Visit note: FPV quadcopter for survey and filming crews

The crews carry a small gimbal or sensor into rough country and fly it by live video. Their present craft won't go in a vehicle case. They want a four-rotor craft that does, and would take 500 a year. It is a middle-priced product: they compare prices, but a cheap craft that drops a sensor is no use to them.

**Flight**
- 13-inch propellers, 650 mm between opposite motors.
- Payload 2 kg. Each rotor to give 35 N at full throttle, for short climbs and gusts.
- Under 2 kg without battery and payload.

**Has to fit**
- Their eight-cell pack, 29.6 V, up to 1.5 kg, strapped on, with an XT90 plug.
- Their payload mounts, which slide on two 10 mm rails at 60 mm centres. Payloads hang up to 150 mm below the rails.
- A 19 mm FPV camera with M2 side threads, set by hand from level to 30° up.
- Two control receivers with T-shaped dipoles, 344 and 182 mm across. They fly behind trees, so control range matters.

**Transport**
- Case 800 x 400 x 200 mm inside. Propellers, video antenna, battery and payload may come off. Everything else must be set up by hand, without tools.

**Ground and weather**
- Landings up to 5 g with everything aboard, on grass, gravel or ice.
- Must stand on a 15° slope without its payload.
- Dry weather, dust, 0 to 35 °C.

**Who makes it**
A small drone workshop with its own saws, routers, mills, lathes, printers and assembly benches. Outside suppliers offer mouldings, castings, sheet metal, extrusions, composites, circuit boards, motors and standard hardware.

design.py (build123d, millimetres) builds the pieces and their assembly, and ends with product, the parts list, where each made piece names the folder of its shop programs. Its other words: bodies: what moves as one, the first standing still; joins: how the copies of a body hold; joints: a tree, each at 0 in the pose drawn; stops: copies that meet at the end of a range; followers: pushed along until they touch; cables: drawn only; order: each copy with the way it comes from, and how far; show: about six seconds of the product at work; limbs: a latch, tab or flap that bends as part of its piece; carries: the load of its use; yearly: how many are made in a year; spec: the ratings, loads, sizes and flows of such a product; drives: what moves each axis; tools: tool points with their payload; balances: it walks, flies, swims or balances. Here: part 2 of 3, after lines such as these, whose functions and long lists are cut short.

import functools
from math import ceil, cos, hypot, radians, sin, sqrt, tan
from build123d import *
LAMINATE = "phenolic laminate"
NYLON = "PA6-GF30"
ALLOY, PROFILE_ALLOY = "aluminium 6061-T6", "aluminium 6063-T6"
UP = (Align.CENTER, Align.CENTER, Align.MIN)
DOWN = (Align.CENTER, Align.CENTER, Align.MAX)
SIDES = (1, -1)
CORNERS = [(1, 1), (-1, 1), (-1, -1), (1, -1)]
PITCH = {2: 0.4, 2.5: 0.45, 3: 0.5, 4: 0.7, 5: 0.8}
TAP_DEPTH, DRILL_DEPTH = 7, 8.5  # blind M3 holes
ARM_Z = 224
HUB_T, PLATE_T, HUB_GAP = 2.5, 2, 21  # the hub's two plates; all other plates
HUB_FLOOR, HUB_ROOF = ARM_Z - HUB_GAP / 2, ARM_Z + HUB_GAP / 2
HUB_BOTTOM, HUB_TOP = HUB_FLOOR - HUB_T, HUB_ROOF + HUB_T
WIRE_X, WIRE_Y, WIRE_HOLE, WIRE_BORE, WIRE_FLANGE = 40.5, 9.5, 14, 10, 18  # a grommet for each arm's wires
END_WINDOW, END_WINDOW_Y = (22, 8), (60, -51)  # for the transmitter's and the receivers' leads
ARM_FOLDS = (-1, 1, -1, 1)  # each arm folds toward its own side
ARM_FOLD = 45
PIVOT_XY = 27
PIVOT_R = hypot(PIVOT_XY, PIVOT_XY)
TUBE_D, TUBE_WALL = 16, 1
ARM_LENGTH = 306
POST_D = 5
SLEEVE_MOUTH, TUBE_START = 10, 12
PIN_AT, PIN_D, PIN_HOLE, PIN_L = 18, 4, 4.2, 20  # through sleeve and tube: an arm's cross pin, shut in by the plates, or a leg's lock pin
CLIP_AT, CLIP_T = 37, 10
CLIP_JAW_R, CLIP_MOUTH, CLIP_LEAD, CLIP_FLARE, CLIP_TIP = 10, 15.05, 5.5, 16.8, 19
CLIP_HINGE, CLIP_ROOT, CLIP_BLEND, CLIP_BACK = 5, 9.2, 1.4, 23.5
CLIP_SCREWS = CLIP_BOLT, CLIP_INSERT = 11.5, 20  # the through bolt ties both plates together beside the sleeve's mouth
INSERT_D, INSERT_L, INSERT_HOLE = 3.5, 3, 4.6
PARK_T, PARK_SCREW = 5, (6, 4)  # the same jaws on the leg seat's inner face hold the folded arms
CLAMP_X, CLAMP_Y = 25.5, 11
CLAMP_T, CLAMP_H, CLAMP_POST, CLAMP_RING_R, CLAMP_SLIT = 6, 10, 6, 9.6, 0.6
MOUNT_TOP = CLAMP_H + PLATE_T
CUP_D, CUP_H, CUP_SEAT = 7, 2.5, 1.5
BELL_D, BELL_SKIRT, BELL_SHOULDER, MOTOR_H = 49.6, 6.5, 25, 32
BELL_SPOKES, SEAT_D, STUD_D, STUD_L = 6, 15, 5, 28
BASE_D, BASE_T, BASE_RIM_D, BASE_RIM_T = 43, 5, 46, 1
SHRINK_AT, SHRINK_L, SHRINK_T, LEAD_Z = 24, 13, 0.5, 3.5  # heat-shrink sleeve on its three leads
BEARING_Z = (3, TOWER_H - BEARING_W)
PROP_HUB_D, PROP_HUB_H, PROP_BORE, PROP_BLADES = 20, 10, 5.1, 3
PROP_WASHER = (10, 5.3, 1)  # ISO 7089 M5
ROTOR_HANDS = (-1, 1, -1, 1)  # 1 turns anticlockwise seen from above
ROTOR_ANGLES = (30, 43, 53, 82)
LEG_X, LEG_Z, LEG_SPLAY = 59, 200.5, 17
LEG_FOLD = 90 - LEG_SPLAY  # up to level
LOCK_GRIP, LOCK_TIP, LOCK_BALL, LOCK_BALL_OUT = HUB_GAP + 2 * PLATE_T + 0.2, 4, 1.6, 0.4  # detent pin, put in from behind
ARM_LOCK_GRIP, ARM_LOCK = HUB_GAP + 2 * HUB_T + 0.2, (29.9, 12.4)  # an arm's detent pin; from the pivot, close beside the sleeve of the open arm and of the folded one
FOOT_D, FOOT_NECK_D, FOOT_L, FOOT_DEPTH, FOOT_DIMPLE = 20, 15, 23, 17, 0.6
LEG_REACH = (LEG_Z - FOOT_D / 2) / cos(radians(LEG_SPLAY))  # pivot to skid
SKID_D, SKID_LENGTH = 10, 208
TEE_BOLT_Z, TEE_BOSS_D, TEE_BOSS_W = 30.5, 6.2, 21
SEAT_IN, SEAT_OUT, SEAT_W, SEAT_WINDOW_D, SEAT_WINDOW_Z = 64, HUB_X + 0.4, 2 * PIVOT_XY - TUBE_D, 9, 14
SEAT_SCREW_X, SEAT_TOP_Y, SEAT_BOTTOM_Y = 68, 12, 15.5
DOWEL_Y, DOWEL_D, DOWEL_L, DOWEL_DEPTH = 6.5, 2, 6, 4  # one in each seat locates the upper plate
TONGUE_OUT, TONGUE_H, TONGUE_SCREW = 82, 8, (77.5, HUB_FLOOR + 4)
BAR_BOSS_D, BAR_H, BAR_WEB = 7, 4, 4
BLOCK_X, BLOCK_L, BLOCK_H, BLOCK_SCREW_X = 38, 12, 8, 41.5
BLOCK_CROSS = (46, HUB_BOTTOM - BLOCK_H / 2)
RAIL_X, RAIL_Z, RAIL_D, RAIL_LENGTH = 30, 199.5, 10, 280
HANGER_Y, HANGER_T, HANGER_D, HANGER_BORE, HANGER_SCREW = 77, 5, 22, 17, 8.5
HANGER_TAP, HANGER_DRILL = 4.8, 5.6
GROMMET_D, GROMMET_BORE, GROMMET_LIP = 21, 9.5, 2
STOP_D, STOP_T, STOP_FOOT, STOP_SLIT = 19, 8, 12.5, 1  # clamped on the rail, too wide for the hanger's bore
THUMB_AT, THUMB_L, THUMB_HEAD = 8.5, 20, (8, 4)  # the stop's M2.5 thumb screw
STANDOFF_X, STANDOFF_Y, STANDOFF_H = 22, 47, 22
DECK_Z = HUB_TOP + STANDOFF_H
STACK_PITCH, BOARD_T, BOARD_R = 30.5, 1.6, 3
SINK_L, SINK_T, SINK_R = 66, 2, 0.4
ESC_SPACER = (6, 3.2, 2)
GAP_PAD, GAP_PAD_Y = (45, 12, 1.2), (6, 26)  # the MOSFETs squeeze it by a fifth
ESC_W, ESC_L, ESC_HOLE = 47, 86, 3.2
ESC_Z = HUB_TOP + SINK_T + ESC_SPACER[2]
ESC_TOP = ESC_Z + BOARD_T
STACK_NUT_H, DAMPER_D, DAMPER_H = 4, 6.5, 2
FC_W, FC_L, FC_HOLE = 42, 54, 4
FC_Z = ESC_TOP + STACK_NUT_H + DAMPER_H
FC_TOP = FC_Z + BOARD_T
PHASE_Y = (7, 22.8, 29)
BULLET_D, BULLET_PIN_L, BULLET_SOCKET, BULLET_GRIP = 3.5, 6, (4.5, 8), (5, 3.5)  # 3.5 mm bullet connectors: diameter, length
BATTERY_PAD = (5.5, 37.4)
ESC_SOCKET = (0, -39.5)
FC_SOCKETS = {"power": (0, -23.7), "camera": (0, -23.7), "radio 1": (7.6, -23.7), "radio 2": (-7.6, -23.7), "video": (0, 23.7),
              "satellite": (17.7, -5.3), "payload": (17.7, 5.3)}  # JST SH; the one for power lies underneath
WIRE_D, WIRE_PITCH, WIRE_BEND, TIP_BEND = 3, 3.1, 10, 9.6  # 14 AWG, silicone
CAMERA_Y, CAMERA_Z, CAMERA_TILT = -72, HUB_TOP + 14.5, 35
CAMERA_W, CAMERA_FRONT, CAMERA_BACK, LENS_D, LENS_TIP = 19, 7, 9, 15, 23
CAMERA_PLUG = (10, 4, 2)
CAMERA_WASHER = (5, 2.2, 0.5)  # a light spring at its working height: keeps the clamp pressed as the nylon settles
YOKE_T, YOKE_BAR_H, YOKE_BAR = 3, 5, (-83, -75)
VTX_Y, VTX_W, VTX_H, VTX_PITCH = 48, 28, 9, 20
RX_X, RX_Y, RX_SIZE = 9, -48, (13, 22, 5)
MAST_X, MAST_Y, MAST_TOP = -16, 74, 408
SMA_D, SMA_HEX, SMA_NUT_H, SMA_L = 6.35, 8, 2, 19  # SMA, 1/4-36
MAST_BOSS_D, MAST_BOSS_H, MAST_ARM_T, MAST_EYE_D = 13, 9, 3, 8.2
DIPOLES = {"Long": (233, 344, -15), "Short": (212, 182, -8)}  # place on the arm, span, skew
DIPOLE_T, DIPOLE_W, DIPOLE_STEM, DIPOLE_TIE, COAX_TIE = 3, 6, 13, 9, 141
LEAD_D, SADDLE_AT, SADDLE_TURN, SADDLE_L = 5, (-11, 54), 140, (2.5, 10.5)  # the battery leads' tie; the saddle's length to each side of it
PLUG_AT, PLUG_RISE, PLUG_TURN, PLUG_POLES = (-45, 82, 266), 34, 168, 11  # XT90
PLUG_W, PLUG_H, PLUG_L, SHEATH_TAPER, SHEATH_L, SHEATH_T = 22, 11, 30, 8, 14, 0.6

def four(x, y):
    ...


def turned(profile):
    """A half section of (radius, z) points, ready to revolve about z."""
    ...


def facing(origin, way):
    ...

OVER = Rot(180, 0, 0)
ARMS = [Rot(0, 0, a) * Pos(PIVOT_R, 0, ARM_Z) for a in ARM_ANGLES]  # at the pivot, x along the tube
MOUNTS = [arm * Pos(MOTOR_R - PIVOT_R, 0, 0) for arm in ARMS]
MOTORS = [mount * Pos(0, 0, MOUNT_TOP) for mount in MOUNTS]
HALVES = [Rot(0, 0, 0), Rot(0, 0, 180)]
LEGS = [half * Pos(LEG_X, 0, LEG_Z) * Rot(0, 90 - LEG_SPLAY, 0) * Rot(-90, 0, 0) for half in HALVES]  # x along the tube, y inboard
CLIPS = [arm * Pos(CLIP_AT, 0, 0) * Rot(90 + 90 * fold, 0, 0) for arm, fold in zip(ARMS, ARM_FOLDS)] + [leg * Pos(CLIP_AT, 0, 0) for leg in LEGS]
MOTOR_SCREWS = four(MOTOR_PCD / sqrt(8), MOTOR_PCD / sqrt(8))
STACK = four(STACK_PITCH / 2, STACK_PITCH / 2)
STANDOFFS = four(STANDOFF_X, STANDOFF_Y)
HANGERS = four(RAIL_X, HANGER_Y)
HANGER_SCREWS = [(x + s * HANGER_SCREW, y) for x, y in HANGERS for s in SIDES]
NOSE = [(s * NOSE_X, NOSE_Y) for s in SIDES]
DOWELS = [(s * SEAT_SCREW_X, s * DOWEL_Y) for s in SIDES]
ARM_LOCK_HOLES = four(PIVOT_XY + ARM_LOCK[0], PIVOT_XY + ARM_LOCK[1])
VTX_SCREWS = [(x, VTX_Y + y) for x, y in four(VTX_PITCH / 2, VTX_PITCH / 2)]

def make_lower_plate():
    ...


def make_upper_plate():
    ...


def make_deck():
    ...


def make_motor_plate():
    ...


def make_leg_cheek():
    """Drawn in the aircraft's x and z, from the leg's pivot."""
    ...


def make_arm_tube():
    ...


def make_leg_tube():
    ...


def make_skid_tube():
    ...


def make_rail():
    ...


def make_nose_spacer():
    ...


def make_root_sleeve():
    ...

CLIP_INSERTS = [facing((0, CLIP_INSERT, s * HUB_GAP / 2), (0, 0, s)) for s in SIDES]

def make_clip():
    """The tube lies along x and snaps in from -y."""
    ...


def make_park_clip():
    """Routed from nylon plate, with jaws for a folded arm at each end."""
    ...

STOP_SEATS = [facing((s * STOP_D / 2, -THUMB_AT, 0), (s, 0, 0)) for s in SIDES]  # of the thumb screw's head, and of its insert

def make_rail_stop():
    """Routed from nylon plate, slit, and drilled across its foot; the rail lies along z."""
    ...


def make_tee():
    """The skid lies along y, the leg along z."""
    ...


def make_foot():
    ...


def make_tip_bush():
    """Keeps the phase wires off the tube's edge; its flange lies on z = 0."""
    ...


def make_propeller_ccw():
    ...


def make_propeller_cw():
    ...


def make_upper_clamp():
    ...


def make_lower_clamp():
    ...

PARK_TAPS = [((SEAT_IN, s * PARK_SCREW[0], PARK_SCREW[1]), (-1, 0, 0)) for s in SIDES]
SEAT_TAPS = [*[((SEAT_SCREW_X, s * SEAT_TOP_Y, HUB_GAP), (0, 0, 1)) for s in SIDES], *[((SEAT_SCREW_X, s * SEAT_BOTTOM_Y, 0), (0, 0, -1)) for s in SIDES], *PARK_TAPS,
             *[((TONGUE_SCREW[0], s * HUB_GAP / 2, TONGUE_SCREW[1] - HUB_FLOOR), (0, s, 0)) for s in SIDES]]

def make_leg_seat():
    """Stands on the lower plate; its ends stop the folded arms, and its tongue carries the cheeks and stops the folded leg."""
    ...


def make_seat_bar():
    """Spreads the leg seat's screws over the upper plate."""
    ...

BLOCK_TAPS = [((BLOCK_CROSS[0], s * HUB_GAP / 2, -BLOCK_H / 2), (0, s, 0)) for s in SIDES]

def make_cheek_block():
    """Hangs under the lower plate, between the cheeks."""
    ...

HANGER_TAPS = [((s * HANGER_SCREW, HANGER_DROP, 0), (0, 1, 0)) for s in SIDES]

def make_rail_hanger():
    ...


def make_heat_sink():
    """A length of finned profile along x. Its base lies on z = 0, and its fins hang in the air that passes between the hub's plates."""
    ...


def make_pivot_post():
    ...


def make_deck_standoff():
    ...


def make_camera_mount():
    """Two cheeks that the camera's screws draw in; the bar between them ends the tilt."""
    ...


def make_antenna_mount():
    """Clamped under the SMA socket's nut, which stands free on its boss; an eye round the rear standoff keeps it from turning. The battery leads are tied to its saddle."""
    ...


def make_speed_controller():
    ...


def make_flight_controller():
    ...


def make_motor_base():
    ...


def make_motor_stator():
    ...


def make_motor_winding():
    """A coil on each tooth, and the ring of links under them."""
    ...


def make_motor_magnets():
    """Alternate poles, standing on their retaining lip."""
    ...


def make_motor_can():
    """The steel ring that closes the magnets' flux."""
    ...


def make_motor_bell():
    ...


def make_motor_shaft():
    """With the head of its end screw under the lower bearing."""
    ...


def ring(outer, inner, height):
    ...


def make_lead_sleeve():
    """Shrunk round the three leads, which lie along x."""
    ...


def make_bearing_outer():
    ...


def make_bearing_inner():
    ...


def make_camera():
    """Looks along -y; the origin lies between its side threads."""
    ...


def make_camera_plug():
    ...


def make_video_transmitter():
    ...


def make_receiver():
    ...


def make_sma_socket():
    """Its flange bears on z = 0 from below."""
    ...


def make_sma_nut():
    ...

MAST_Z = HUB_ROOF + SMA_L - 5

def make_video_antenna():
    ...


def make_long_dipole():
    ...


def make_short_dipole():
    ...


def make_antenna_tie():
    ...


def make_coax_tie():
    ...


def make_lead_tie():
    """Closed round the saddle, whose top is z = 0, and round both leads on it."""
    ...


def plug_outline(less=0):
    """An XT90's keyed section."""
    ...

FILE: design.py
def make_battery_plug():
    """XT90 with its sheath; the leads enter at x = 0."""
    with BuildPart() as plug:
        with BuildSketch(Plane.YZ):
            RectangleRounded(PLUG_W - 3, PLUG_H - 2.5, 2.5)
        with BuildSketch(Plane.YZ.offset(SHEATH_TAPER)):
            RectangleRounded(PLUG_W + 2 * SHEATH_T, PLUG_H + 2 * SHEATH_T, 1.5)
        loft()
        extrude(plug.faces().sort_by(Axis.X)[-1], SHEATH_L - SHEATH_TAPER)
        with Locations(*[(SHEATH_L, 0, s * (PLUG_H + SHEATH_T) / 2) for s in SIDES]):
            Box(SHEATH_TAPER, PLUG_POLES, SHEATH_T, mode=Mode.SUBTRACT)  # finger grips
        with BuildSketch(Plane.YZ.offset(SHEATH_L)):
            plug_outline()
        extrude(amount=PLUG_L - SHEATH_L)
        with BuildSketch(Plane.YZ.offset(PLUG_L)):
            plug_outline(1.2)
            with GridLocations(PLUG_POLES, 0, 2, 1):
                Circle(2.25, mode=Mode.SUBTRACT)
        extrude(amount=-11, mode=Mode.SUBTRACT)
    return plug.part


def make_phase_socket():
    """Its mouth lies on z = 0."""
    d, length = BULLET_SOCKET
    with BuildPart() as socket:
        Cylinder(d / 2, length, align=DOWN)
        Cylinder(BULLET_D / 2, BULLET_PIN_L + 0.5, align=DOWN, mode=Mode.SUBTRACT)
    return socket.part


def make_phase_plug():
    """A sprung pin, and above z = 0 its sleeved solder cup."""
    r, (d, length) = BULLET_D / 2, BULLET_GRIP
    with BuildPart() as plug:
        revolve(turned([(0, -BULLET_PIN_L), (r - 0.6, -BULLET_PIN_L), (r, 0.8 - BULLET_PIN_L), (r, 0), (d / 2, 0), (d / 2, length - 0.6), (WIRE_D / 2 + 0.3, length), (0, length)]), Axis.Z)
    return plug.part


def make_gap_pad():
    with BuildPart() as pad:
        Box(*GAP_PAD, align=UP)
    return pad.part


LOCK_BALL_SEAT = facing(((PIN_D - LOCK_BALL) / 2 + LOCK_BALL_OUT, 0, -LOCK_GRIP - LOCK_BALL / 2), (1, 0, 0))


def make_lock_pin(grip=LOCK_GRIP, ball_out=True):
    """Its shoulder bears on z = 0; a sprung ball keeps it in."""
    r, tip = PIN_D / 2, -grip - LOCK_TIP
    with BuildPart() as pin:
        revolve(turned([(0, tip), (r - 0.6, tip), (r, tip + 1), (r, 0), (2 * r, 0), (2 * r, 1), (r + 0.5, 2), (r + 0.5, 4), (2 * r + 0.5, 5.5), (2 * r + 0.5, 6.5), (2 * r, 7), (0, 7)]), Axis.Z)
        if ball_out:  # else the ball is pressed in, flush with the pin
            with Locations(LOCK_BALL_SEAT):
                Cylinder(LOCK_BALL / 2 + 0.03, LOCK_BALL + 2 * LOCK_BALL_OUT, mode=Mode.SUBTRACT)
    return pin.part


def make_lock_ball():
    with BuildPart() as ball:
        Sphere(LOCK_BALL / 2)
    return ball.part


def dowel(d, length):
    """ISO 2338."""
    with BuildPart() as pin:
        Cylinder(d / 2, length, align=UP)
        chamfer(pin.edges().filter_by(GeomType.CIRCLE), 0.1 * d)
    return pin.part


def grommet(outer, groove, bore, panel, lip):
    """The panel lies from z = 0 up."""
    r, g, b, c = outer / 2, groove / 2, bore / 2, lip / 3
    with BuildPart() as piece:
        revolve(turned([(b, -lip), (r - c, -lip), (r, c - lip), (r, 0), (g, 0), (g, panel), (r, panel), (r, panel + lip - c), (r - c, panel + lip), (b, panel + lip)]), Axis.Z)
    return piece.part


def make_rail_grommet():
    return grommet(GROMMET_D, HANGER_BORE, GROMMET_BORE, HANGER_T, GROMMET_LIP)


def make_wire_grommet():
    return grommet(WIRE_FLANGE, WIRE_HOLE, WIRE_BORE, HUB_T, GROMMET_LIP)


def make_stack_grommet():
    return grommet(DAMPER_D, FC_HOLE, 3, BOARD_T, DAMPER_H)


def make_cup_washer():
    with BuildPart() as washer:
        revolve(turned([(1.35, 0), (CUP_D / 2, 0), (CUP_D / 2, 1), (2.8, CUP_H), (2.4, CUP_H), (2.4, CUP_SEAT), (1.35, CUP_SEAT)]), Axis.Z)
    return washer.part


HEADS = {("cap", 2): (3.8, 2, 1.5), ("cap", 2.5): (4.5, 2.5, 2), ("cap", 3): (5.5, 3, 2.5), ("button", 2.5): (4.7, 1.4, 1.5), ("button", 3): (5.7, 1.65, 2), ("button", 4): (7.6, 2.2, 2.5)}


def screw(kind, d, length):
    """ISO 4762 cap screw or ISO 7380 button screw."""
    head, high, key = HEADS[kind, d]
    r, tip = head / 2, 0.12 * d
    crown = [(r, 0.9 * high), (r - 0.1 * high, high)] if kind == "cap" else [(r, 0.15 * high), (0.9 * r, 0.4 * high), (0.7 * r, 0.75 * high), (0.6 * key, high)]
    with BuildPart() as piece:
        revolve(turned([(0, -length), (d / 2 - tip, -length), (d / 2, tip - length), (d / 2, 0), (r, 0), *crown, (0, high)]), Axis.Z)
        with BuildSketch(Plane.XY.offset(high)):
            RegularPolygon(key / 2, 6, major_radius=False)
        extrude(amount=-0.55 * high, mode=Mode.SUBTRACT)
    return piece.part


def nut(d, flats, height, collar=0):
    with BuildPart() as piece:
        with BuildSketch():
            RegularPolygon(flats / 2, 6, major_radius=False)
        extrude(amount=height)
        if collar:
            with Locations((0, 0, height)):
                Cone(0.47 * flats, 0.4 * flats, collar, align=UP)
        Cylinder(d / 2, height + collar, align=UP, mode=Mode.SUBTRACT)
    return piece.part


def make_thumb_screw():
    """Its knurled head bears on z = 0."""
    head, high = THUMB_HEAD
    with BuildPart() as piece:
        revolve(turned([(0, -THUMB_L), (0.95, -THUMB_L), (1.25, 0.3 - THUMB_L), (1.25, 0), (head / 2, 0), (head / 2, high - 0.4), (head / 2 - 0.4, high), (0, high)]), Axis.Z)
    return piece.part


def make_insert():
    with BuildPart() as insert:
        Cylinder(INSERT_D / 2, INSERT_L, align=DOWN)
        Cylinder(1.25, INSERT_L, align=DOWN, mode=Mode.SUBTRACT)
    return insert.part


# ---------------------------------------------------------------- places

ROOTS = ARMS + LEGS
ROTORS = [Pos(motor.position) * Rot(0, 0, a) for motor, a in zip(MOTORS, ROTOR_ANGLES)]
TEES = [leg * Pos(LEG_REACH, 0, 0) * Location(Plane((0, 0, 0), x_dir=(0, 1, 0), z_dir=(-1, 0, 0))) for leg in LEGS]
CLAMP_UP = Location(Plane((0, 0, 0), x_dir=(0, 1, 0), z_dir=(1, 0, 0)))
LOCKS = [facing((place.X, HUB_GAP / 2 + PLATE_T, place.Z), (0, 1, 0)) for place in [(leg * Pos(PIN_AT, 0, 0)).position for leg in LEGS]]
ARM_LOCKS = [Pos(x, y, HUB_TOP) for x, y in ARM_LOCK_HOLES]
RAIL_STOPS = [Location(Plane((sx * RAIL_X, sy * (HANGER_Y + (HANGER_T + STOP_T) / 2 + GROMMET_LIP), RAIL_Z), x_dir=(sx, 0, 0), z_dir=(0, -sx, 0))) for sx, sy in CORNERS]  # foot down, thumb screw outboard
PARKS = [half * Location(Plane.YZ.offset(SEAT_IN - PARK_T)) * Pos(0, ARM_Z) for half in HALVES]
BULLET_Z = ESC_TOP + BULLET_SOCKET[0] / 2
BULLETS = [facing((sx * ESC_W / 2, sy * y, BULLET_Z), (sx, 0, 0)) for sx, sy in CORNERS for y in PHASE_Y]
CAMERA = Pos(0, CAMERA_Y, CAMERA_Z)
CAMERA_PIVOTS = [CAMERA * facing((s * (CAMERA_W / 2 + YOKE_T), 0, 0), (s, 0, 0)) for s in SIDES]
SADDLE = Pos(*SADDLE_AT, HUB_TOP + MAST_BOSS_H) * Rot(0, 0, SADDLE_TURN)  # on its top face, x along the battery leads
PLUG = Pos(PLUG_AT) * Rot(0, 0, PLUG_TURN) * Rot(0, -PLUG_RISE, 0) * Rot(-35, 0, 0)
WALLS = [HUB_T] * len(ARMS) + [PLATE_T] * len(LEGS)  # on both sides of each root and clip
CLIP_BOLTS = [facing((clip * Pos(0, CLIP_BOLT, 0)).position, head) for clip, head in zip(CLIPS, [(0, 0, 1)] * len(ARMS) + [(0, -1, 0)] * len(LEGS))]


def on_arm(radius, drop=0):
    """On the rear left arm, which carries the dipoles."""
    return ARMS[0] * Pos(radius - PIVOT_R, 0, -drop)


def clamps(arms, turn):
    return [MOUNTS[k] * Pos(s * CLAMP_X, 0, 0) * Rot(turn, 0, 0) * CLAMP_UP for k in arms for s in SIDES]


def from_above(places, z):
    return [Pos(x, y, z) for x, y in places]


def from_below(places, z):
    return [Pos(x, y, z) * OVER for x, y in places]


def both_faces(place, wall):
    """Screws through the plates or cheeks on both sides of a post or block."""
    return [place * turn * Pos(0, 0, HUB_GAP / 2 + wall) for turn in (Rot(0, 0, 0), OVER)]


if __name__ == "__main__":
    sleeve, clip, post, insert, cup = make_root_sleeve(), make_clip(), make_pivot_post(), make_insert(), make_cup_washer()
    arm_tube, motor_plate, upper_clamp, lower_clamp, bush = make_arm_tube(), make_motor_plate(), make_upper_clamp(), make_lower_clamp(), make_tip_bush()
    base, stator, winding, magnets, can = make_motor_base(), make_motor_stator(), make_motor_winding(), make_motor_magnets(), make_motor_can()
    bell, shaft, outer, inner = make_motor_bell(), make_motor_shaft(), make_bearing_outer(), make_bearing_inner()
    seat, bar, block, cheek = make_leg_seat(), make_seat_bar(), make_cheek_block(), make_leg_cheek()
    leg_tube, tee, skid, foot = make_leg_tube(), make_tee(), make_skid_tube(), make_foot()
    hanger, rail_grommet, rail, standoff, spacer = make_rail_hanger(), make_rail_grommet(), make_rail(), make_deck_standoff(), make_nose_spacer()
    damper, wire_grommet, receiver, antenna_tie = make_stack_grommet(), make_wire_grommet(), make_receiver(), make_antenna_tie()
    arm_pin, rail_stop, thumb_screw = make_lock_pin(ARM_LOCK_GRIP, ball_out=False), make_rail_stop(), make_thumb_screw()
    prop_washer, camera_washer = ring(*PROP_WASHER), ring(*CAMERA_WASHER)
    park_clip, cross_pin, lock_pin, seat_dowel = make_park_clip(), dowel(PIN_D, PIN_L), make_lock_pin(), dowel(DOWEL_D, DOWEL_L)
    gap_pad, esc_spacer, phase_socket, phase_plug, lead_sleeve = make_gap_pad(), ring(*ESC_SPACER), make_phase_socket(), make_phase_plug(), make_lead_sleeve()
    m2x6, m25x6, m25x25, m25x30, m4x6 = screw("cap", 2, 6), screw("button", 2.5, 6), screw("cap", 2.5, 25), screw("button", 2.5, 30), screw("button", 4, 6)
    m3x8, m3x10, m3x12, m3x8_cap, m3x22 = screw("button", 3, 8), screw("button", 3, 10), screw("button", 3, 12), screw("cap", 3, 8), screw("cap", 3, 22)
    nut25, nut3, nut5 = nut(2.5, 5, 2, 0.75), nut(3, 5.5, 2.4, STACK_NUT_H - 2.4), nut(5, 8, 4.7, 1.5)
    assembly = Compound(children=[
        Pos(0, 0, HUB_BOTTOM) * make_lower_plate(),  # Lower plate-1
        Pos(0, 0, HUB_ROOF) * make_upper_plate(),  # Upper plate-1
        Pos(0, 0, DECK_Z) * make_deck(),  # Deck-1
        *[p * standoff for p in from_above(STANDOFFS, HUB_TOP)],  # Deck standoff
        *[p * m3x8_cap for p in from_below(STANDOFFS, HUB_ROOF) + from_above(STANDOFFS, DECK_Z + PLATE_T)],  # Standoff screw
        *[root * Pos(0, 0, -HUB_GAP / 2) * post for root in ROOTS],  # Pivot post
        *[p * m3x8 for root, wall in zip(ROOTS, WALLS) for p in both_faces(root, wall)],  # Pivot screw
        *[root * sleeve for root in ROOTS],  # Root sleeve
        *[p * clip for p in CLIPS],  # Clip
        *[p * q * insert for p in CLIPS for q in CLIP_INSERTS],  # Clip insert
        *[p * q * Pos(0, 0, wall) * m25x6 for p, wall in zip(CLIPS, WALLS) for q in CLIP_INSERTS],  # Clip screw
        *[both_faces(p, wall)[0] * m25x30 for p, wall in zip(CLIP_BOLTS, WALLS)],  # Clip bolt
        *[both_faces(p, wall)[1] * nut25 for p, wall in zip(CLIP_BOLTS, WALLS)],  # Clip nut
        *[arm * Pos(TUBE_START, 0, 0) * arm_tube for arm in ARMS],  # Arm tube
        *[arm * Pos(PIN_AT, 0, -PIN_L / 2) * cross_pin for arm in ARMS],  # Cross pin
        *[arm * Pos(TUBE_START + ARM_LENGTH, 0, 0) * Rot(0, 90, 0) * bush for arm in ARMS],  # Tip bush
        *[p * upper_clamp for p in clamps((0, 2), 0)],  # Orange upper clamp
        *[p * lower_clamp for p in clamps((0, 2), 180)],  # Orange lower clamp
        *[p * upper_clamp for p in clamps((1, 3), 0)],  # Blue upper clamp
        *[p * lower_clamp for p in clamps((1, 3), 180)],  # Blue lower clamp
        *[mount * Pos(0, 0, CLAMP_H) * motor_plate for mount in MOUNTS],  # Motor plate
        *[motor * p * cup for motor in MOTORS for p in from_above(four(CLAMP_X, CLAMP_Y), 0)],  # Cup washer
        *[motor * p * m25x25 for motor in MOTORS for p in from_above(four(CLAMP_X, CLAMP_Y), CUP_SEAT)],  # Clamp screw
        *[motor * p * m4x6 for motor in MOTORS for p in from_below(MOTOR_SCREWS, -PLATE_T)],  # Motor screw
        *[motor * base for motor in MOTORS],  # Motor base
        *[motor * stator for motor in MOTORS],  # Motor stator
        *[motor * winding for motor in MOTORS],  # Motor winding
        *[motor * Pos(SHRINK_AT, 0, LEAD_Z) * lead_sleeve for motor in MOTORS],  # Lead sleeve
        *[motor * Pos(0, 0, z) * outer for motor in MOTORS for z in BEARING_Z],  # Bearing outer
        *[rotor * Pos(0, 0, z) * inner for rotor in ROTORS for z in BEARING_Z],  # Bearing inner
        *[rotor * shaft for rotor in ROTORS],  # Motor shaft
        *[rotor * bell for rotor in ROTORS],  # Motor bell
        *[rotor * can for rotor in ROTORS],  # Motor can
        *[rotor * magnets for rotor in ROTORS],  # Motor magnets
        *[rotor * Pos(0, 0, MOTOR_H) * make_propeller_cw() for rotor in ROTORS[0::2]],  # Propeller CW
        *[rotor * Pos(0, 0, MOTOR_H) * make_propeller_ccw() for rotor in ROTORS[1::2]],  # Propeller CCW
        *[rotor * Pos(0, 0, MOTOR_H + PROP_HUB_H) * prop_washer for rotor in ROTORS],  # Propeller washer
        *[rotor * Pos(0, 0, MOTOR_H + PROP_HUB_H + PROP_WASHER[2]) * nut5 for rotor in ROTORS],  # Propeller nut
        *[half * Pos(0, 0, HUB_FLOOR) * seat for half in HALVES],  # Leg seat
        *[p * seat_dowel for p in from_above(DOWELS, HUB_ROOF - DOWEL_DEPTH)],  # Seat dowel
        *[p * park_clip for p in PARKS],  # Park clip
        *[half * Pos(0, 0, HUB_FLOOR) * facing(*tap) * Pos(0, 0, PARK_T) * m3x10 for half in HALVES for tap in PARK_TAPS],  # Park screw
        *[half * Pos(SEAT_SCREW_X, 0, HUB_TOP) * bar for half in HALVES],  # Seat bar
        *[p * m3x12 for p in from_above(four(SEAT_SCREW_X, SEAT_TOP_Y), HUB_TOP + BAR_H)],  # Bar screw
        *[p * m3x8 for p in from_below(four(SEAT_SCREW_X, SEAT_BOTTOM_Y), HUB_BOTTOM)],  # Seat screw
        *[half * Pos(0, 0, HUB_BOTTOM) * block for half in HALVES],  # Cheek block
        *[half * Pos(BLOCK_SCREW_X, 0, HUB_FLOOR) * m3x8 for half in HALVES],  # Block screw
        *[half * Pos(LEG_X, y, LEG_Z) * Rot(90, 0, 0) * cheek for half in HALVES for y in (HUB_GAP / 2 + PLATE_T, -HUB_GAP / 2)],  # Leg cheek
        *[p * m3x8 for half in HALVES for x, z in (TONGUE_SCREW, BLOCK_CROSS) for p in both_faces(half * Pos(x, 0, z) * Rot(-90, 0, 0), PLATE_T)],  # Cheek screw
        *[leg * Pos(TUBE_START, 0, 0) * leg_tube for leg in LEGS],  # Leg tube
        *[p * lock_pin for p in LOCKS],  # Lock pin
        *[p * LOCK_BALL_SEAT * make_lock_ball() for p in LOCKS],  # Lock ball
        *[p * arm_pin for p in ARM_LOCKS],  # Arm lock pin
        *[p * tee for p in TEES],  # Tee
        *[p * facing((TEE_BOSS_W / 2, 0, TEE_BOLT_Z), (1, 0, 0)) * m25x25 for p in TEES],  # Tee bolt
        *[p * facing((-TEE_BOSS_W / 2, 0, TEE_BOLT_Z), (-1, 0, 0)) * nut25 for p in TEES],  # Tee nut
        *[p * Rot(0, 0, 90) * Pos(-SKID_LENGTH / 2, 0, 0) * skid for p in TEES],  # Skid tube
        *[p * facing((0, s * (SKID_LENGTH / 2 - FOOT_DEPTH), 0), (0, s, 0)) * foot for p in TEES for s in SIDES],  # Foot
        *[p * Rot(90, 0, 0) * hanger for p in from_above(HANGERS, RAIL_Z)],  # Rail hanger
        *[p * m25x6 for p in from_above(HANGER_SCREWS, HUB_FLOOR)],  # Hanger screw
        *[p * Rot(90, 0, 0) * Pos(0, 0, -HANGER_T / 2) * rail_grommet for p in from_above(HANGERS, RAIL_Z)],  # Rail grommet
        *[Pos(s * RAIL_X, -RAIL_LENGTH / 2, RAIL_Z) * Rot(0, 0, 90) * rail for s in SIDES],  # Rail
        *[p * rail_stop for p in RAIL_STOPS],  # Rail stop
        *[p * STOP_SEATS[1] * insert for p in RAIL_STOPS],  # Stop insert
        *[p * STOP_SEATS[0] * thumb_screw for p in RAIL_STOPS],  # Stop screw
        *[p * wire_grommet for p in from_above(four(WIRE_X, WIRE_Y), HUB_ROOF)],  # Wire grommet
        *[p * m3x22 for p in from_below(STACK, HUB_ROOF)],  # Stack screw
        Pos(0, 0, HUB_TOP) * Rot(0, 0, 90) * make_heat_sink(),  # Heat sink-1
        *[Pos(0, s * y, HUB_TOP + SINK_T) * gap_pad for y in GAP_PAD_Y for s in SIDES],  # Gap pad
        *[p * esc_spacer for p in from_above(STACK, HUB_TOP + SINK_T)],  # Stack spacer
        *[p * damper for p in from_above(STACK, FC_Z)],  # Stack grommet
        *[p * nut3 for z in (ESC_TOP, FC_TOP + DAMPER_H) for p in from_above(STACK, z)],  # Stack nut
        Pos(0, 0, ESC_Z) * make_speed_controller(),  # Speed controller-1
        *[p * phase_socket for p in BULLETS],  # Phase socket
        *[p * phase_plug for p in BULLETS],  # Phase plug
        Pos(0, 0, FC_Z) * make_flight_controller(),  # Flight controller-1
        PLUG * make_battery_plug(),  # Battery plug-1
        *[p * Rot(0, -90, 0) * spacer for p in from_above(NOSE, HUB_FLOOR)],  # Nose spacer
        *[p * m25x30 for p in from_below(NOSE, HUB_BOTTOM)],  # Nose screw
        *[p * insert for p in from_below(NOSE, HUB_TOP)],  # Nose insert
        Pos(0, 0, HUB_TOP) * make_camera_mount(),  # Camera mount-1
        CAMERA * make_camera(),  # Camera-1
        CAMERA * Pos(0, CAMERA_BACK, CAMERA_W / 2) * make_camera_plug(),  # Camera plug-1
        *[p * camera_washer for p in CAMERA_PIVOTS],  # Camera washer
        *[p * Pos(0, 0, CAMERA_WASHER[2]) * m2x6 for p in CAMERA_PIVOTS],  # Camera screw
        Pos(0, VTX_Y, HUB_FLOOR) * make_video_transmitter(),  # Video transmitter-1
        *[p * m2x6 for p in from_below(VTX_SCREWS, HUB_BOTTOM)],  # Transmitter screw
        *[Pos(s * RX_X, RX_Y, HUB_FLOOR) * receiver for s in SIDES],  # Receiver
        Pos(MAST_X, MAST_Y, HUB_TOP) * make_antenna_mount(),  # Antenna mount-1
        SADDLE * make_lead_tie(),  # Lead tie-1
        Pos(MAST_X, MAST_Y, HUB_ROOF) * make_sma_socket(),  # SMA socket-1
        Pos(MAST_X, MAST_Y, HUB_TOP + MAST_BOSS_H) * make_sma_nut(),  # SMA nut-1
        Pos(MAST_X, MAST_Y, MAST_Z) * make_video_antenna(),  # Video antenna-1
        on_arm(DIPOLES["Long"][0], TUBE_D / 2) * make_long_dipole(),  # Long dipole-1
        on_arm(DIPOLES["Short"][0], TUBE_D / 2) * make_short_dipole(),  # Short dipole-1
        *[on_arm(place - DIPOLE_TIE) * antenna_tie for place, _, _ in DIPOLES.values()],  # Antenna tie
        on_arm(COAX_TIE) * make_coax_tie(),  # Coax tie-1
    ])


# ---------------------------------------------------------------- the product

def n(name, *numbers):
    return [f"{name}-{k}" for k in numbers]


def block_of(name, k, size):
    """The copies that belong to the k-th arm, leg or clip, counted from 1."""
    return n(name, *range(size * (k - 1) + 1, size * k + 1))


def xyz(place):
    return [round(v, 3) + 0.0 for v in place.position]


def way(place, direction):
    return [round(v, 4) + 0.0 for v in ((place * Pos(direction)).position - place.position).normalized()]


def made(folder, material, finish, **more):
    return {"folder": folder, "material": material, "finish": finish, **more}


def bought(name, material, finish, grams, **more):
    return {"bought": name, "material": material, "finish": finish, "grams": grams, **more}


def thread(d, start, end, male=False, pitch=None):
    return {"male": male, "d": d, "pitch": pitch or PITCH[d], "from": list(start), "to": list(end)}


def taps(d, depth, holes):
    return [thread(d, at, Vector(at) - Vector(out) * depth) for at, out in holes]


def end_taps(length):
    return taps(3, TAP_DEPTH, [((0, 0, 0), (0, 0, -1)), ((0, 0, length), (0, 0, 1))])


CARBON, BLACK, ORANGE, BLUE = "#26282c plastic", "#1e1f22 plastic", "#e0721c anodised aluminium", "#b4c4dc anodised aluminium"
BLACK_ALLOY, BOARD_MASK = "#1e1f22 anodised aluminium", "#16181a plastic"
MOTOR = "brushless outrunner motor 4214, 400 KV, 8S, 40 A, 18 slots, 24 poles, shaft M5"
DETENT_PIN = "detent pin 4 x 25 with knob and sprung ball, stainless, 7 kN double shear"
ARM_PIN = "detent pin 4 x 26 with knob, sprung ball and 70 mm cord, stainless, 7 kN double shear"
FPV_CAMERA = "FPV camera, 19 mm, M12 lens, 5 V 0.6 W"
CLAMP_THREADS = taps(2.5, CLAMP_H - CLAMP_SLIT / 2, [((s * CLAMP_Y, CLAMP_H, 0), (0, 1, 0)) for s in SIDES])
SMA_PITCH = 25.4 / 36
PIECES = {
    "Lower plate": made("lower_plate", LAMINATE, CARBON),
    "Upper plate": made("upper_plate", LAMINATE, CARBON),
    "Deck": made("deck", LAMINATE, CARBON),
    "Motor plate": made("motor_plate", LAMINATE, CARBON),
    "Leg cheek": made("leg_cheek", LAMINATE, CARBON),
    "Arm tube": made("arm_tube", LAMINATE, CARBON),
    "Leg tube": made("leg_tube", LAMINATE, CARBON),
    "Skid tube": made("skid_tube", LAMINATE, CARBON),
    "Rail": made("rail", LAMINATE, CARBON),
    "Root sleeve": made("root_sleeve", NYLON, BLACK),
    "Clip": made("clip", NYLON, BLACK),
    "Park clip": made("park_clip", NYLON, BLACK),
    "Rail stop": made("rail_stop", NYLON, BLACK),
    "Tee": made("tee", NYLON, BLACK),
    "Foot": made("foot", "rubber EPDM", "black rubber"),
    "Tip bush": made("tip_bush", "PA6", "#d8d2c4 plastic"),
    "Propeller CW": made("propeller_cw", NYLON, CARBON),
    "Propeller CCW": made("propeller_ccw", NYLON, CARBON),
    "Orange upper clamp": made("upper_clamp", ALLOY, ORANGE),
    "Orange lower clamp": made("lower_clamp", ALLOY, ORANGE, threads=CLAMP_THREADS),
    "Blue upper clamp": made("upper_clamp", ALLOY, BLUE),
    "Blue lower clamp": made("lower_clamp", ALLOY, BLUE, threads=CLAMP_THREADS),
    "Leg seat": made("leg_seat", ALLOY, "clear anodised aluminium", threads=taps(3, TAP_DEPTH, SEAT_TAPS)),
    "Seat bar": made("seat_bar", ALLOY, ORANGE),
    "Cheek block": made("cheek_block", ALLOY, BLACK_ALLOY, threads=taps(3, TAP_DEPTH, BLOCK_TAPS) + taps(3, BLOCK_H, [((BLOCK_SCREW_X, 0, 0), (0, 0, 1))])),
    "Rail hanger": made("rail_hanger", ALLOY, ORANGE, threads=taps(2.5, HANGER_TAP, HANGER_TAPS)),
    "Pivot post": made("pivot_post", ALLOY, BLACK_ALLOY, threads=end_taps(HUB_GAP)),
    "Deck standoff": made("deck_standoff", ALLOY, ORANGE, threads=end_taps(STANDOFF_H)),
    "Nose spacer": made("nose_spacer", ALLOY, "clear anodised aluminium"),
    "Heat sink": made("heat_sink", PROFILE_ALLOY, BLACK_ALLOY),
    "Camera mount": made("camera_mount", "PA12", BLACK),
    "Antenna mount": made("antenna_mount", "PA12", BLACK),
    "Speed controller": made("speed_controller", "FR4", BOARD_MASK),
    "Flight controller": made("flight_controller", "FR4", BOARD_MASK),
    "Motor base": bought(MOTOR, "aluminium 7075", BLACK_ALLOY, 20, threads=taps(4, BASE_T, [((x, y, 0), (0, 0, -1)) for x, y in MOTOR_SCREWS])),
    "Motor stator": bought(MOTOR, "silicon steel", "blackened steel", 58),
    "Motor winding": bought(MOTOR, "copper", "copper", 46),
    "Bearing outer": bought(MOTOR, "bearing steel", "steel", 2.6),
    "Bearing inner": bought(MOTOR, "bearing steel", "steel", 1.2),
    "Motor shaft": bought(MOTOR, "stainless steel", "steel", 12, threads=[thread(5, (0, 0, MOTOR_H + PROP_HUB_H - 2), (0, 0, MOTOR_H + STUD_L), male=True)]),
    "Motor bell": bought(MOTOR, "aluminium 7075", "#1e1f22 paint", 9),
    "Motor can": bought(MOTOR, "steel", "#1e1f22 paint", 31),
    "Motor magnets": bought(MOTOR, "neodymium", "nickel", 24),
    "Camera": bought(FPV_CAMERA, "ABS", BLACK, 9, threads=taps(2, 4, [((s * CAMERA_W / 2, 0, 0), (s, 0, 0)) for s in SIDES])),
    "Camera plug": bought(FPV_CAMERA, "PA6", "white plastic", 0.1),
    "Video transmitter": bought("video transmitter 5.8 GHz with heat sink, 7 to 26 V 5 W", "aluminium", BLACK_ALLOY, 14,
                                threads=taps(2, 5, [((x, y, 0), (0, 0, -1)) for x, y in four(VTX_PITCH / 2, VTX_PITCH / 2)])),
    "Receiver": bought("radio receiver on foam tape, 5 V 0.5 W", "FR4", BLACK, 3),
    "SMA socket": bought("SMA bulkhead socket", "brass", "brass", 4, threads=[thread(SMA_D, (0, 0, 0), (0, 0, SMA_L), True, SMA_PITCH)]),
    "SMA nut": bought("SMA nut 1/4-36", "brass", "brass", 0.4, threads=[thread(SMA_D, (0, 0, 0), (0, 0, SMA_NUT_H), False, SMA_PITCH)]),
    "Video antenna": bought("stalk antenna 5.8 GHz, SMA", "ABS", BLACK, 16, threads=[thread(SMA_D, (0, 0, 0), (0, 0, 5), False, SMA_PITCH)]),
    "Long dipole": bought("T dipole antenna 433 MHz", "sleeved wire", BLACK, 6),
    "Short dipole": bought("T dipole antenna 750 MHz", "sleeved wire", BLACK, 4),
    **{name: bought("cable tie 2.5 x 100, nylon, 80 N", "pa66", BLACK, 0.3, flexible=True) for name in ("Antenna tie", "Coax tie", "Lead tie")},
    "Battery plug": bought("XT90 battery plug with sheath, 90 A", "PA6", "#d8b23a plastic", 9),
    "Phase socket": bought("bullet connector 3.5 mm, socket, gold plated, 50 A", "brass", "brass", 0.55),
    "Phase plug": bought("bullet connector 3.5 mm, sleeved plug, gold plated, 50 A", "brass", BLACK, 0.6),
    "Lead sleeve": bought("heat-shrink sleeve 12 / 6", "polyolefin", BLACK, 0.2, flexible=True),
    "Gap pad": bought("self-adhesive thermal gap pad 45 x 12 x 1.2, 3 W/m K, 5 kV", "silicone", "grey rubber", 1.8),
    "Stack spacer": bought("aluminium round spacer M3 x 2, plain, outside 6", "aluminium", "plain aluminium", 0.11),
    "Lock pin": bought(DETENT_PIN, "stainless steel 304", "blackened steel", 4.6),
    "Lock ball": bought(DETENT_PIN, "stainless steel 420", "steel", 0.02),
    "Arm lock pin": bought(ARM_PIN, "stainless steel 304", "blackened steel", 4.9),
    "Stop screw": bought("knurled thumb screw M2.5 x 20, head 8 x 4, stainless", "stainless steel 304", "steel", 2.4, threads=[thread(2.5, (0, 0, 0), (0, 0, -THUMB_L), male=True)]),
    "Rail grommet": bought("rubber grommet for a 17 mm hole, 17 x 9.5, 5 mm panel", "rubber", "black rubber", 1.7, flexible=True),
    "Wire grommet": bought("rubber grommet for a 14 mm hole, 14 x 10, 2.5 mm panel", "rubber", "black rubber", 1.1, flexible=True),
    "Stack grommet": bought("silicone board grommet M3 for a 4 mm hole", "silicone", "#3a3c40 rubber", 0.2),
    "Camera washer": bought("wave spring washer 2.2 x 5 x 0.15, 30 N at 0.5 mm", "spring steel", "blackened steel", 0.02),
    "Cup washer": bought("cup washer M2.5", "aluminium", "#7fb4d8 anodised aluminium", 0.15),
    **{name: {"bought": "INSERT M2.5x3"} for name in ("Clip insert", "Nose insert", "Stop insert")},
    **{name: {"bought": "ISO7380 M3x8"} for name in ("Pivot screw", "Seat screw", "Block screw", "Cheek screw")},
    **{name: {"bought": "ISO7380 M2.5x6"} for name in ("Clip screw", "Hanger screw")},
    **{name: {"bought": "ISO4762 M2x6"} for name in ("Camera screw", "Transmitter screw")},
    **{name: {"bought": "ISO7380 M2.5x30"} for name in ("Clip bolt", "Nose screw")},
    **{name: {"bought": "ISO10511 M2.5", "finish": "blackened steel"} for name in ("Clip nut", "Tee nut")},
    "Standoff screw": {"bought": "ISO4762 M3x8"},
    "Park screw": {"bought": "ISO7380 M3x10"},
    "Cross pin": {"bought": "ISO2338 4x20"},
    "Seat dowel": {"bought": "ISO2338 2x6"},
    "Bar screw": {"bought": "ISO7380 M3x12", "finish": "blackened steel"},
    "Motor screw": {"bought": "ISO7380 M4x6"},
    "Clamp screw": {"bought": "ISO4762 M2.5x25"},
    "Tee bolt": {"bought": "ISO4762 M2.5x25", "finish": "blackened steel"},
    "Stack screw": {"bought": "ISO4762 M3x22"},
    "Stack nut": {"bought": "ISO10511 M3"},
    "Propeller washer": {"bought": "ISO7089 M5", "finish": "blackened steel"},
    "Propeller nut": {"bought": "ISO7040 M5"},
}

ARM_NAMES = ["rear left", "rear right", "front right", "front left"]
LEG_NAMES = ["left", "right"]
ARM_COUNT, LEG_COUNT = range(1, 5), range(1, 3)
ON_DIPOLE_ARM = ["Long dipole-1", "Short dipole-1", *n("Antenna tie", 1, 2), "Coax tie-1"]


def clamp_names(k, half):
    return block_of(f"{'Orange' if k % 2 else 'Blue'} {half} clamp", (k + 1) // 2, 2)


def propeller_name(k):
    return f"Propeller {'CW' if k % 2 else 'CCW'}-{(k + 1) // 2}"


def motor_fixed(k):
    return [f"Motor {part}-{k}" for part in ("base", "stator", "winding")] + block_of("Bearing outer", k, 2)


def motor_turning(k):
    return [f"Motor {part}-{k}" for part in ("bell", "shaft", "can", "magnets")] + block_of("Bearing inner", k, 2)


# Both arms of one side lie folded together only with their propellers off; each folds here with the other open
PARKED = {"rear left rotor": 20, "front left rotor": 70}  # the blades are turned clear before an arm on that side folds
LOCK_PULL = 40
BODIES, JOINTS, STOPS, DRIVES, LIMBS, FOLLOWERS = {"frame": ["Lower plate-1"]}, [], [], [], [], []
for k, name, fold in zip(ARM_COUNT, ARM_NAMES, ARM_FOLDS):
    BODIES[f"{name} arm"] = [*[f"{piece}-{k}" for piece in ("Root sleeve", "Arm tube", "Cross pin", "Tip bush", "Motor plate", "Lead sleeve")], *clamp_names(k, "upper"), *clamp_names(k, "lower"),
                             *[c for piece in ("Cup washer", "Clamp screw", "Motor screw") for c in block_of(piece, k, 4)], *motor_fixed(k), *(ON_DIPOLE_ARM if k == 1 else [])]
    BODIES[f"{name} rotor"] = [*motor_turning(k), propeller_name(k), f"Propeller washer-{k}", f"Propeller nut-{k}"]
    JOINTS += [{"name": f"{name} fold", "type": "hinge", "on": "frame", "moves": f"{name} arm", "at": xyz(ARMS[k - 1]), "axis": [0, 0, fold], "range": [0, ARM_FOLD],
                "holds_by": [f"Clip-{k}", f"Arm tube-{k}"], "after": {f"{name} lock": LOCK_PULL, **(PARKED if "left" in name else {})}},
               {"name": f"{name} rotor", "type": "hinge", "on": f"{name} arm", "moves": f"{name} rotor", "at": xyz(MOTORS[k - 1]), "axis": [0, 0, ROTOR_HANDS[k - 1]]}]
    STOPS += [{"joint": f"{name} fold", "at": 0, "between": [f"Arm tube-{k}", f"Clip-{k}"]},
              {"joint": f"{name} fold", "at": ARM_FOLD, "between": [f"Arm tube-{k}", f"Leg seat-{1 if 'left' in name else 2}"]}]
    # 400 rpm/V is 0.0239 N m an ampere: 24.3 A rated, which a full pack drives up to 11,000 rpm through the circuit's 0.25 ohm, and 36.4 A peak.
    DRIVES += [{"joint": f"{name} rotor", "by": [f"Motor stator-{k}", f"Motor magnets-{k}"], "rated": 0.58, "peak": 0.87, "speed": 66000}]
    # The pin stands beside the open arm's sleeve and blocks its way out of the clip. Put back beside the folded arm, it keeps that in too.
    # Its sprung ball, drawn pressed in, catches under the lower plate.
    BODIES[f"{name} lock pin"] = [f"Arm lock pin-{k}"]
    JOINTS += [{"name": f"{name} lock", "type": "slide", "on": "frame", "moves": f"{name} lock pin", "at": xyz(ARM_LOCKS[k - 1]), "axis": [0, 0, 1], "range": [0, LOCK_PULL],
                "comes_out": True, "holds_by": [f"Arm lock pin-{k}", "Lower plate-1"]}]
    STOPS += [{"joint": f"{name} lock", "at": 0, "between": [f"Arm lock pin-{k}", "Upper plate-1"]}]

for k, name in zip(LEG_COUNT, LEG_NAMES):
    BODIES[f"{name} leg"] = [f"Root sleeve-{k + 4}", *[f"{piece}-{k}" for piece in ("Leg tube", "Tee", "Tee bolt", "Tee nut", "Skid tube")], *block_of("Foot", k, 2)]
    BODIES[f"{name} lock pin"], BODIES[f"{name} lock ball"], ball = [f"Lock pin-{k}"], [f"Lock ball-{k}"], LOCKS[k - 1] * LOCK_BALL_SEAT
    # The pin locks the leg down through both cheeks, sleeve and tube: 435 N in a 5 g landing on ice. Put into the cheeks' second hole, it keeps the leg folded.
    JOINTS += [{"name": f"{name} leg lock", "type": "slide", "on": "frame", "moves": f"{name} lock pin", "at": xyz(LOCKS[k - 1]), "axis": [0, 1, 0], "range": [0, LOCK_PULL],
                "comes_out": True, "holds_by": [f"Lock ball-{k}", f"Leg cheek-{k + 1}"]},
               {"name": f"{name} lock ball", "type": "slide", "on": f"{name} lock pin", "moves": f"{name} lock ball", "at": xyz(ball), "axis": way(ball, (0, 0, -1)), "range": [0, LOCK_BALL_OUT]},
               {"name": f"{name} leg fold", "type": "hinge", "on": "frame", "moves": f"{name} leg", "at": xyz(LEGS[k - 1]), "axis": way(LEGS[k - 1], (0, 0, -1)), "range": [0, LEG_FOLD],
                "holds_by": [f"Clip-{k + 4}", f"Leg tube-{k}"], "after": {f"{name} leg lock": LOCK_PULL}, "lifted": True}]
    STOPS += [{"joint": f"{name} leg lock", "at": 0, "between": [f"Lock pin-{k}", f"Leg cheek-{3 * k - 2}"]},
              {"joint": f"{name} leg fold", "at": 0, "between": [f"Leg tube-{k}", f"Clip-{k + 4}"]},
              {"joint": f"{name} leg fold", "at": LEG_FOLD, "between": [f"Root sleeve-{k + 4}", f"Leg seat-{k}"]}]
    FOLLOWERS += [{"joint": f"{name} lock ball", "between": [f"Lock ball-{k}", *block_of("Leg cheek", k, 2), f"Root sleeve-{k + 4}", f"Leg tube-{k}"], "toward": -1}]
BODIES["camera"] = ["Camera-1", "Camera plug-1", *n("Camera washer", 1, 2), *n("Camera screw", 1, 2)]
JOINTS += [{"name": "camera tilt", "type": "hinge", "on": "frame", "moves": "camera", "at": xyz(CAMERA), "axis": [-1, 0, 0], "range": [0, CAMERA_TILT], "holds_by": ["Camera mount-1", "Camera-1"]}]
STOPS += [{"joint": "camera tilt", "at": at, "between": ["Camera-1", "Camera mount-1"]} for at in (0, CAMERA_TILT)]

HELD_TUBES = n("Arm tube", *ARM_COUNT) + n("Leg tube", *LEG_COUNT)
JOINS = [
    *[[f"Root sleeve-{k}", held, "glue"] for k, held in enumerate(HELD_TUBES, 1)],  # toughened epoxy, on sanded tube and primed nylon
    *[[f"Cross pin-{k}", f"Root sleeve-{k}", "glue"] for k in ARM_COUNT],
    *[[f"Seat dowel-{k}", f"Leg seat-{k}", "press"] for k in LEG_COUNT],
    *[[f"Clip-{k}", c, "press"] for k in range(1, 7) for c in block_of("Clip insert", k, 2)],  # knurled and melted in
    *[[f"Tip bush-{k}", f"Arm tube-{k}", "glue"] for k in ARM_COUNT],
    *[[f"Tee-{k}", f"{piece}-{k}", "glue"] for k in LEG_COUNT for piece in ("Leg tube", "Skid tube")],
    *[[c, f"Skid tube-{k}", "press"] for k in LEG_COUNT for c in block_of("Foot", k, 2)],
    *[[f"Rail grommet-{k}", f"Rail-{1 if sx > 0 else 2}", "press"] for k, (sx, _) in enumerate(CORNERS, 1)],
    *[[f"Rail stop-{k}", f"Rail-{1 if sx > 0 else 2}", "press"] for k, (sx, _) in enumerate(CORNERS, 1)],  # clamped by its thumb screw
    *[[f"Stop insert-{k}", f"Rail stop-{k}", "press"] for k in range(1, 5)],  # knurled and melted in
    *[[c, "Camera mount-1", "press"] for c in n("Nose insert", 1, 2)],  # knurled and melted in
    *[[c, "Lower plate-1", "glue"] for c in n("Receiver", 1, 2)],  # double-sided foam tape that peels off
    *[[c, "Heat sink-1", "glue"] for c in n("Gap pad", 1, 2, 3, 4)],
    *[join for k in range(1, len(BULLETS) + 1) for join in ([f"Phase socket-{k}", "Speed controller-1", "solder"], [f"Phase plug-{k}", f"Phase socket-{k}", "press"])],
    *[[c, "Arm tube-1", "tie"] for c in ON_DIPOLE_ARM[2:]],
    ["Antenna tie-1", "Long dipole-1", "tie"], ["Antenna tie-2", "Short dipole-1", "tie"], ["Lead tie-1", "Antenna mount-1", "tie"],
]

# The jaws spring 0.48 apart each, at 1.15 % strain, as a tube passes them. An open arm leaves its clip at about 2.9 N m, over three times its motor's peak;
# a folded one at 1.3 N m, where its whole weight asks 0.8. A jaw bends along its whole length
JAW_BOX = (-2 * CLIP_LEAD, CLIP_HINGE), (TUBE_D / 4, HUB_GAP / 2)  # toward the root; away from the middle
JAW_ROOT = CLIP_HINGE, sqrt((TUBE_D / 2) ** 2 - CLIP_HINGE ** 2)
IN_PARK = {s: Location(Plane((s * PIVOT_XY, 0, PARK_T / 2), x_dir=(0, 0, s), z_dir=(0, -1, 0))) for s in SIDES}  # each end's jaws, with the axes of a clip
GRIPS = [  # the copy, its place, where its jaws lie in it, and the tube that they hold
    *[(f"Clip-{k}", place, Location(), held) for k, (place, held) in enumerate(zip(CLIPS, HELD_TUBES), 1)],
    *[(f"Park clip-{k}", PARKS[k - 1], IN_PARK[s], f"Arm tube-{arm}") for k, s, arm in ((1, 1, 1), (2, -1, 2), (2, 1, 3), (1, -1, 4))]]
for k, (copy, place, within, held) in enumerate(GRIPS, 1):
    for s, name in zip(SIDES, "ab"):
        corners = [xyz(within * Pos(x, y, s * z)) for x, y, z in zip((-CLIP_T, CLIP_T), *JAW_BOX)]
        LIMBS += [{"name": f"jaw {k}{name}", "of": copy, "box": [list(map(pick, *corners)) for pick in (min, max)],
                   "at": xyz(place * within * Pos(0, JAW_ROOT[0], s * JAW_ROOT[1])), "axis": way(place * within, (-s, 0, 0)), "range": [0, 3.8]}]
        FOLLOWERS += [{"joint": f"jaw {k}{name}", "between": [f"jaw {k}{name}", held], "toward": -1}]


def point(body, place, at, direction):
    return [body, xyz(place * Pos(at)), way(place, direction)]


def fixed(at, direction):
    return point("frame", Location(), at, direction)


def cable(d, finish, *through):
    return {"d": d, "finish": finish, "through": list(through)}


TOP, BOTTOM, OUT, FORE, AFT = [0, 0, 1], [0, 0, -1], [1, 0, 0], [0, -1, 0], [0, 1, 0]
SOCKET_Z = 1.5
WIRE_RUNS = [  # the rear left motor's wires from their plugs: heading and length of each straight run
    [(OUT, 2), (BOTTOM, 0), ((-5, -1, 0), 3.5), ((0, 5, 1), 0)],
    [(OUT, 0), ((2, -3, 0), 0), (BOTTOM, 3.5), ((-5, -2, 0), 4.5), ((0, 5, 1), 0)],
    [(OUT, 6.5), (FORE, 0), (BOTTOM, 6.5), ((-5, -1, 0), 8), ((0, 5, 1), 0)]]


def bent(at, runs):
    """Points and headings along straight runs that bends of WIRE_BEND join."""
    path = [(Vector(at), Vector(runs[0][0]))]
    for (_, length), (heading, _) in zip(runs, runs[1:]):
        at, along = path[-1]
        start, angle, normal = at + along * length, along.get_angle(Vector(heading)), along.cross(Vector(heading)).normalized()
        spoke, axis, steps = along.cross(normal) * WIRE_BEND, Axis((0, 0, 0), normal), ceil(round(angle) / 30)
        path += [(start - spoke + spoke.rotate(axis, angle * k / steps), along.rotate(axis, angle * k / steps)) for k in range(0 if length else 1, steps + 1)]
    return path


def phase_wire(k, j):
    """From its plug down through a grommet, in a loop behind the pivot post that takes up the fold, past the cross pin, along the tube and back round its tip."""
    (sx, sy), body, arm, mount, side, layer = CORNERS[k], f"{ARM_NAMES[k]} arm", ARMS[k], MOUNTS[k], -ARM_FOLDS[k], (1 - j) * WIRE_PITCH
    in_hub = [fixed((sx * at.X, sy * at.Y, at.Z), (sx * to.X, sy * to.Y, to.Z)) for at, to in bent((ESC_W / 2 + BULLET_GRIP[1], PHASE_Y[j], BULLET_Z), WIRE_RUNS[j])]
    in_arm = [point(body, arm, at, OUT) for at in ((2, side * (POST_D / 2 + 2), layer), (PIN_AT, side * (PIN_D + WIRE_D + 0.2) / 2, layer), (ARM_LENGTH, layer, 0))]
    loop = mount * Pos(SHRINK_AT + SHRINK_L, layer, MOUNT_TOP + LEAD_Z - TIP_BEND)
    at_tip = [point(body, loop * Rot(0, angle, 0), (0, 0, TIP_BEND), (-1, 0, 0)) for angle in range(210, -1, -30)]
    return cable(WIRE_D, "black rubber", *in_hub, *in_arm, point(body, mount, (BASE_D / 2, layer, 0), OUT), *at_tip, point(body, MOTORS[k], (BASE_D / 2 - 6.5, layer, LEAD_Z), (-1, 0, 0)))


def battery_lead(side, finish):
    x, y = BATTERY_PAD
    return cable(LEAD_D, finish, fixed((side * x, y, ESC_TOP + LEAD_D / 2), (-0.3 - 0.2 * side, 1, 0.1)), *[point("frame", SADDLE, (at, -side * LEAD_D / 2, LEAD_D / 2), (1, 0, 0)) for at in (0, SADDLE_L[1])],
                 point("frame", PLUG, (0, -side * PLUG_POLES / 2, 0), (1, 0, 0)))


def socket(name, direction):
    return fixed((*FC_SOCKETS[name], FC_TOP + SOCKET_Z), direction)


def receiver_lead(k, finish):
    """Over the speed controller, down through the front window, and round in the nose to the receiver's front."""
    x, down, front = FC_SOCKETS[f"radio {k + 1}"][0], END_WINDOW_Y[1], RX_Y - RX_SIZE[1] / 2
    return cable(1.6, finish, socket(f"radio {k + 1}", FORE), fixed((x, down + 9, FC_TOP + SOCKET_Z), FORE), fixed((x, down, ESC_TOP), BOTTOM), fixed((x, down - 1, HUB_ROOF), (0, -1, -3)),
                 fixed((x / 2, front - 8, ARM_Z + 7), (0, -5, -1)), fixed((x / 2, front - 16, ARM_Z), BOTTOM), fixed((x / 2, front - 8, HUB_FLOOR + 2.5), AFT), fixed((x, front, HUB_FLOOR + 2.5), AFT))


def coax(k, place):
    x, body, arm, along = SIDES[k] * RX_X - 3, f"{ARM_NAMES[0]} arm", ARMS[0], (1, 0, 0)
    return cable(1.1, "black rubber", fixed((x, RX_Y + RX_SIZE[1] / 2, HUB_FLOOR + 2.5), (0, 1, 0)), fixed((20, 8, HUB_FLOOR + 1 + 1.2 * k), (1, 1, 0)),
                 point(body, arm, (12, -9.5, -8.5 + 1.2 * k), along), point(body, arm, (31, -9.5, -8.5 + 1.2 * k), along), point(body, arm, (48, -7.2, -8 + 1.2 * k), along),
                 point(body, on_arm(COAX_TIE), (0, 0.7 - 1.4 * k, -9), along),
                 *([point(body, on_arm(DIPOLES["Short"][0]), (-6, 6, -13), along)] if k == 0 else []),
                 point(body, on_arm(place, TUBE_D / 2), (-DIPOLE_STEM, 0, -DIPOLE_T / 2), along))


# Rails
#     All four at their peak take 146 A. The flight controller measures this current and after 5 s, which warm the plug by under 25 K, holds it to the plug's 90 A.
#     After the same 5 s it eases all four motors together, until none takes more than its rated 24.3 A.
#     The pack and its straps are the pilot's. As is usual on such craft, its lead has no fuse. A diode clamps surges at 58 V, and every part on the rail bears 60 V or more.
#   Battery rail on, behind a 2 A fuse: the ribbon to the flight controller, 0.8 A at most.
#   12 V, 1 A, from a converter on the flight controller: the video transmitter, 0.4 A, and the payload's socket, 0.5 A. Only these two sockets have five poles.
#   5 V, 1 A, from a second one: camera, both receivers, buzzer and a socket for a satellite receiver; from it 3.3 V for processor, gyro, barometer and on-screen display.
#   12 V and 3.3 V, from two converters on the speed controller: its gate drivers, processors and current amplifiers.
# Motors: each on one bridge of the speed controller, by three 14 AWG wires with 50 A bullet plugs; commanded by DShot through the ribbon.
#   A shunt under each bridge ends every pulse at 37 A, on a full pack or with a blocked propeller too.
#   At the rated 24.3 A in all windings the board loses about 23 W, and runs some 55 K over the air on its heat sink.
# No brakes, encoders or stop button: the bridges sense back-EMF, the radio disarms, and the plug isolates.
CABLES = [
    battery_lead(1, "#c0282e rubber"), battery_lead(-1, "black rubber"),
    *[phase_wire(k, j) for k in range(4) for j in range(3)],
    cable(1, "#d8d8d8 rubber", fixed((*ESC_SOCKET, ESC_TOP + SOCKET_Z), FORE), fixed((0, -ESC_L / 2 - 4, ESC_TOP + 5), TOP), fixed((0, ESC_SOCKET[1], FC_TOP + 1), AFT),
          fixed((*FC_SOCKETS["power"], FC_Z - SOCKET_Z), AFT)),
    cable(1.6, "#3f6fc0 rubber", socket("camera", FORE), fixed((0, -46, CAMERA_Z + 3), FORE), point("camera", CAMERA, (0, CAMERA_BACK, (CAMERA_W + CAMERA_PLUG[2]) / 2), FORE)),
    cable(1.6, "#b03028 rubber", socket("video", AFT), fixed((4, 50, FC_TOP + 3), AFT), fixed((5, END_WINDOW_Y[0], HUB_TOP + 6), BOTTOM), fixed((5, END_WINDOW_Y[0], HUB_FLOOR + VTX_H - 1), BOTTOM)),
    cable(1.8, "#a06a40 rubber", fixed((-5, VTX_Y + VTX_W / 2, HUB_FLOOR + 3), AFT), fixed((MAST_X, MAST_Y, HUB_ROOF - 7), TOP)),
    receiver_lead(0, "#b03028 rubber"), receiver_lead(1, "#c8a020 rubber"),
    *[coax(k, place) for k, (place, _, _) in enumerate(DIPOLES.values())],
]


def put(copies, source=None, travel=30, **more):
    copies = [copies] if isinstance(copies, str) else copies
    return {"put": copies, **({"from": source, "travel": travel} if source else {}), **more}


def group(name, *steps):
    return {"group": name, "steps": list(steps)}


def clip_group(k):
    inserts = block_of("Clip insert", k, 2)
    return group(f"clip {k}", put(f"Clip-{k}"), put(inserts[0], way(CLIPS[k - 1], TOP), 10), put(inserts[1], way(CLIPS[k - 1], BOTTOM), 10))


def clip_screw(k, side):
    """The one that comes from the side where the joint's own z points (1), or from the other (-1)."""
    turned_over = k <= 4 and ARM_FOLDS[k - 1] > 0
    return block_of("Clip screw", k, 2)[(side < 0) != turned_over]


def arm_steps(k):
    """The arm is stacked from above in a nest that holds the lower clamps and the sleeve's flat level, and so the motor upright."""
    out, back = way(ARMS[k - 1], OUT), way(ARMS[k - 1], (-1, 0, 0))
    return [clip_group(k),
            group(f"motor {k}", put(f"Motor plate-{k}"), put(block_of("Cup washer", k, 4), TOP), put([*motor_fixed(k), *motor_turning(k)], TOP, 70),
                  put(block_of("Motor screw", k, 4), BOTTOM), put(f"Lead sleeve-{k}", out)),
            group(f"tube {k}", put(f"Arm tube-{k}"), put(f"@clip {k}", back, 50), put(f"Root sleeve-{k}", back), put(f"Cross pin-{k}", TOP), put(f"Tip bush-{k}", out)),
            group(f"arm {k}", put(clamp_names(k, "lower")), put(f"@tube {k}", TOP), put(clamp_names(k, "upper"), TOP), put(f"@motor {k}", TOP), put(block_of("Clamp screw", k, 4), TOP, 60)),
            put(f"@arm {k}", TOP, 60), put(clip_screw(k, -1), BOTTOM)]


def seat_steps(k):
    inboard = way(HALVES[k - 1], (-1, 0, 0))
    return [group(f"seat {k}", put(f"Leg seat-{k}"), put(f"Seat dowel-{k}", TOP, 10), put(f"Park clip-{k}", inboard), put(block_of("Park screw", k, 2), inboard)), put(f"@seat {k}", TOP)]
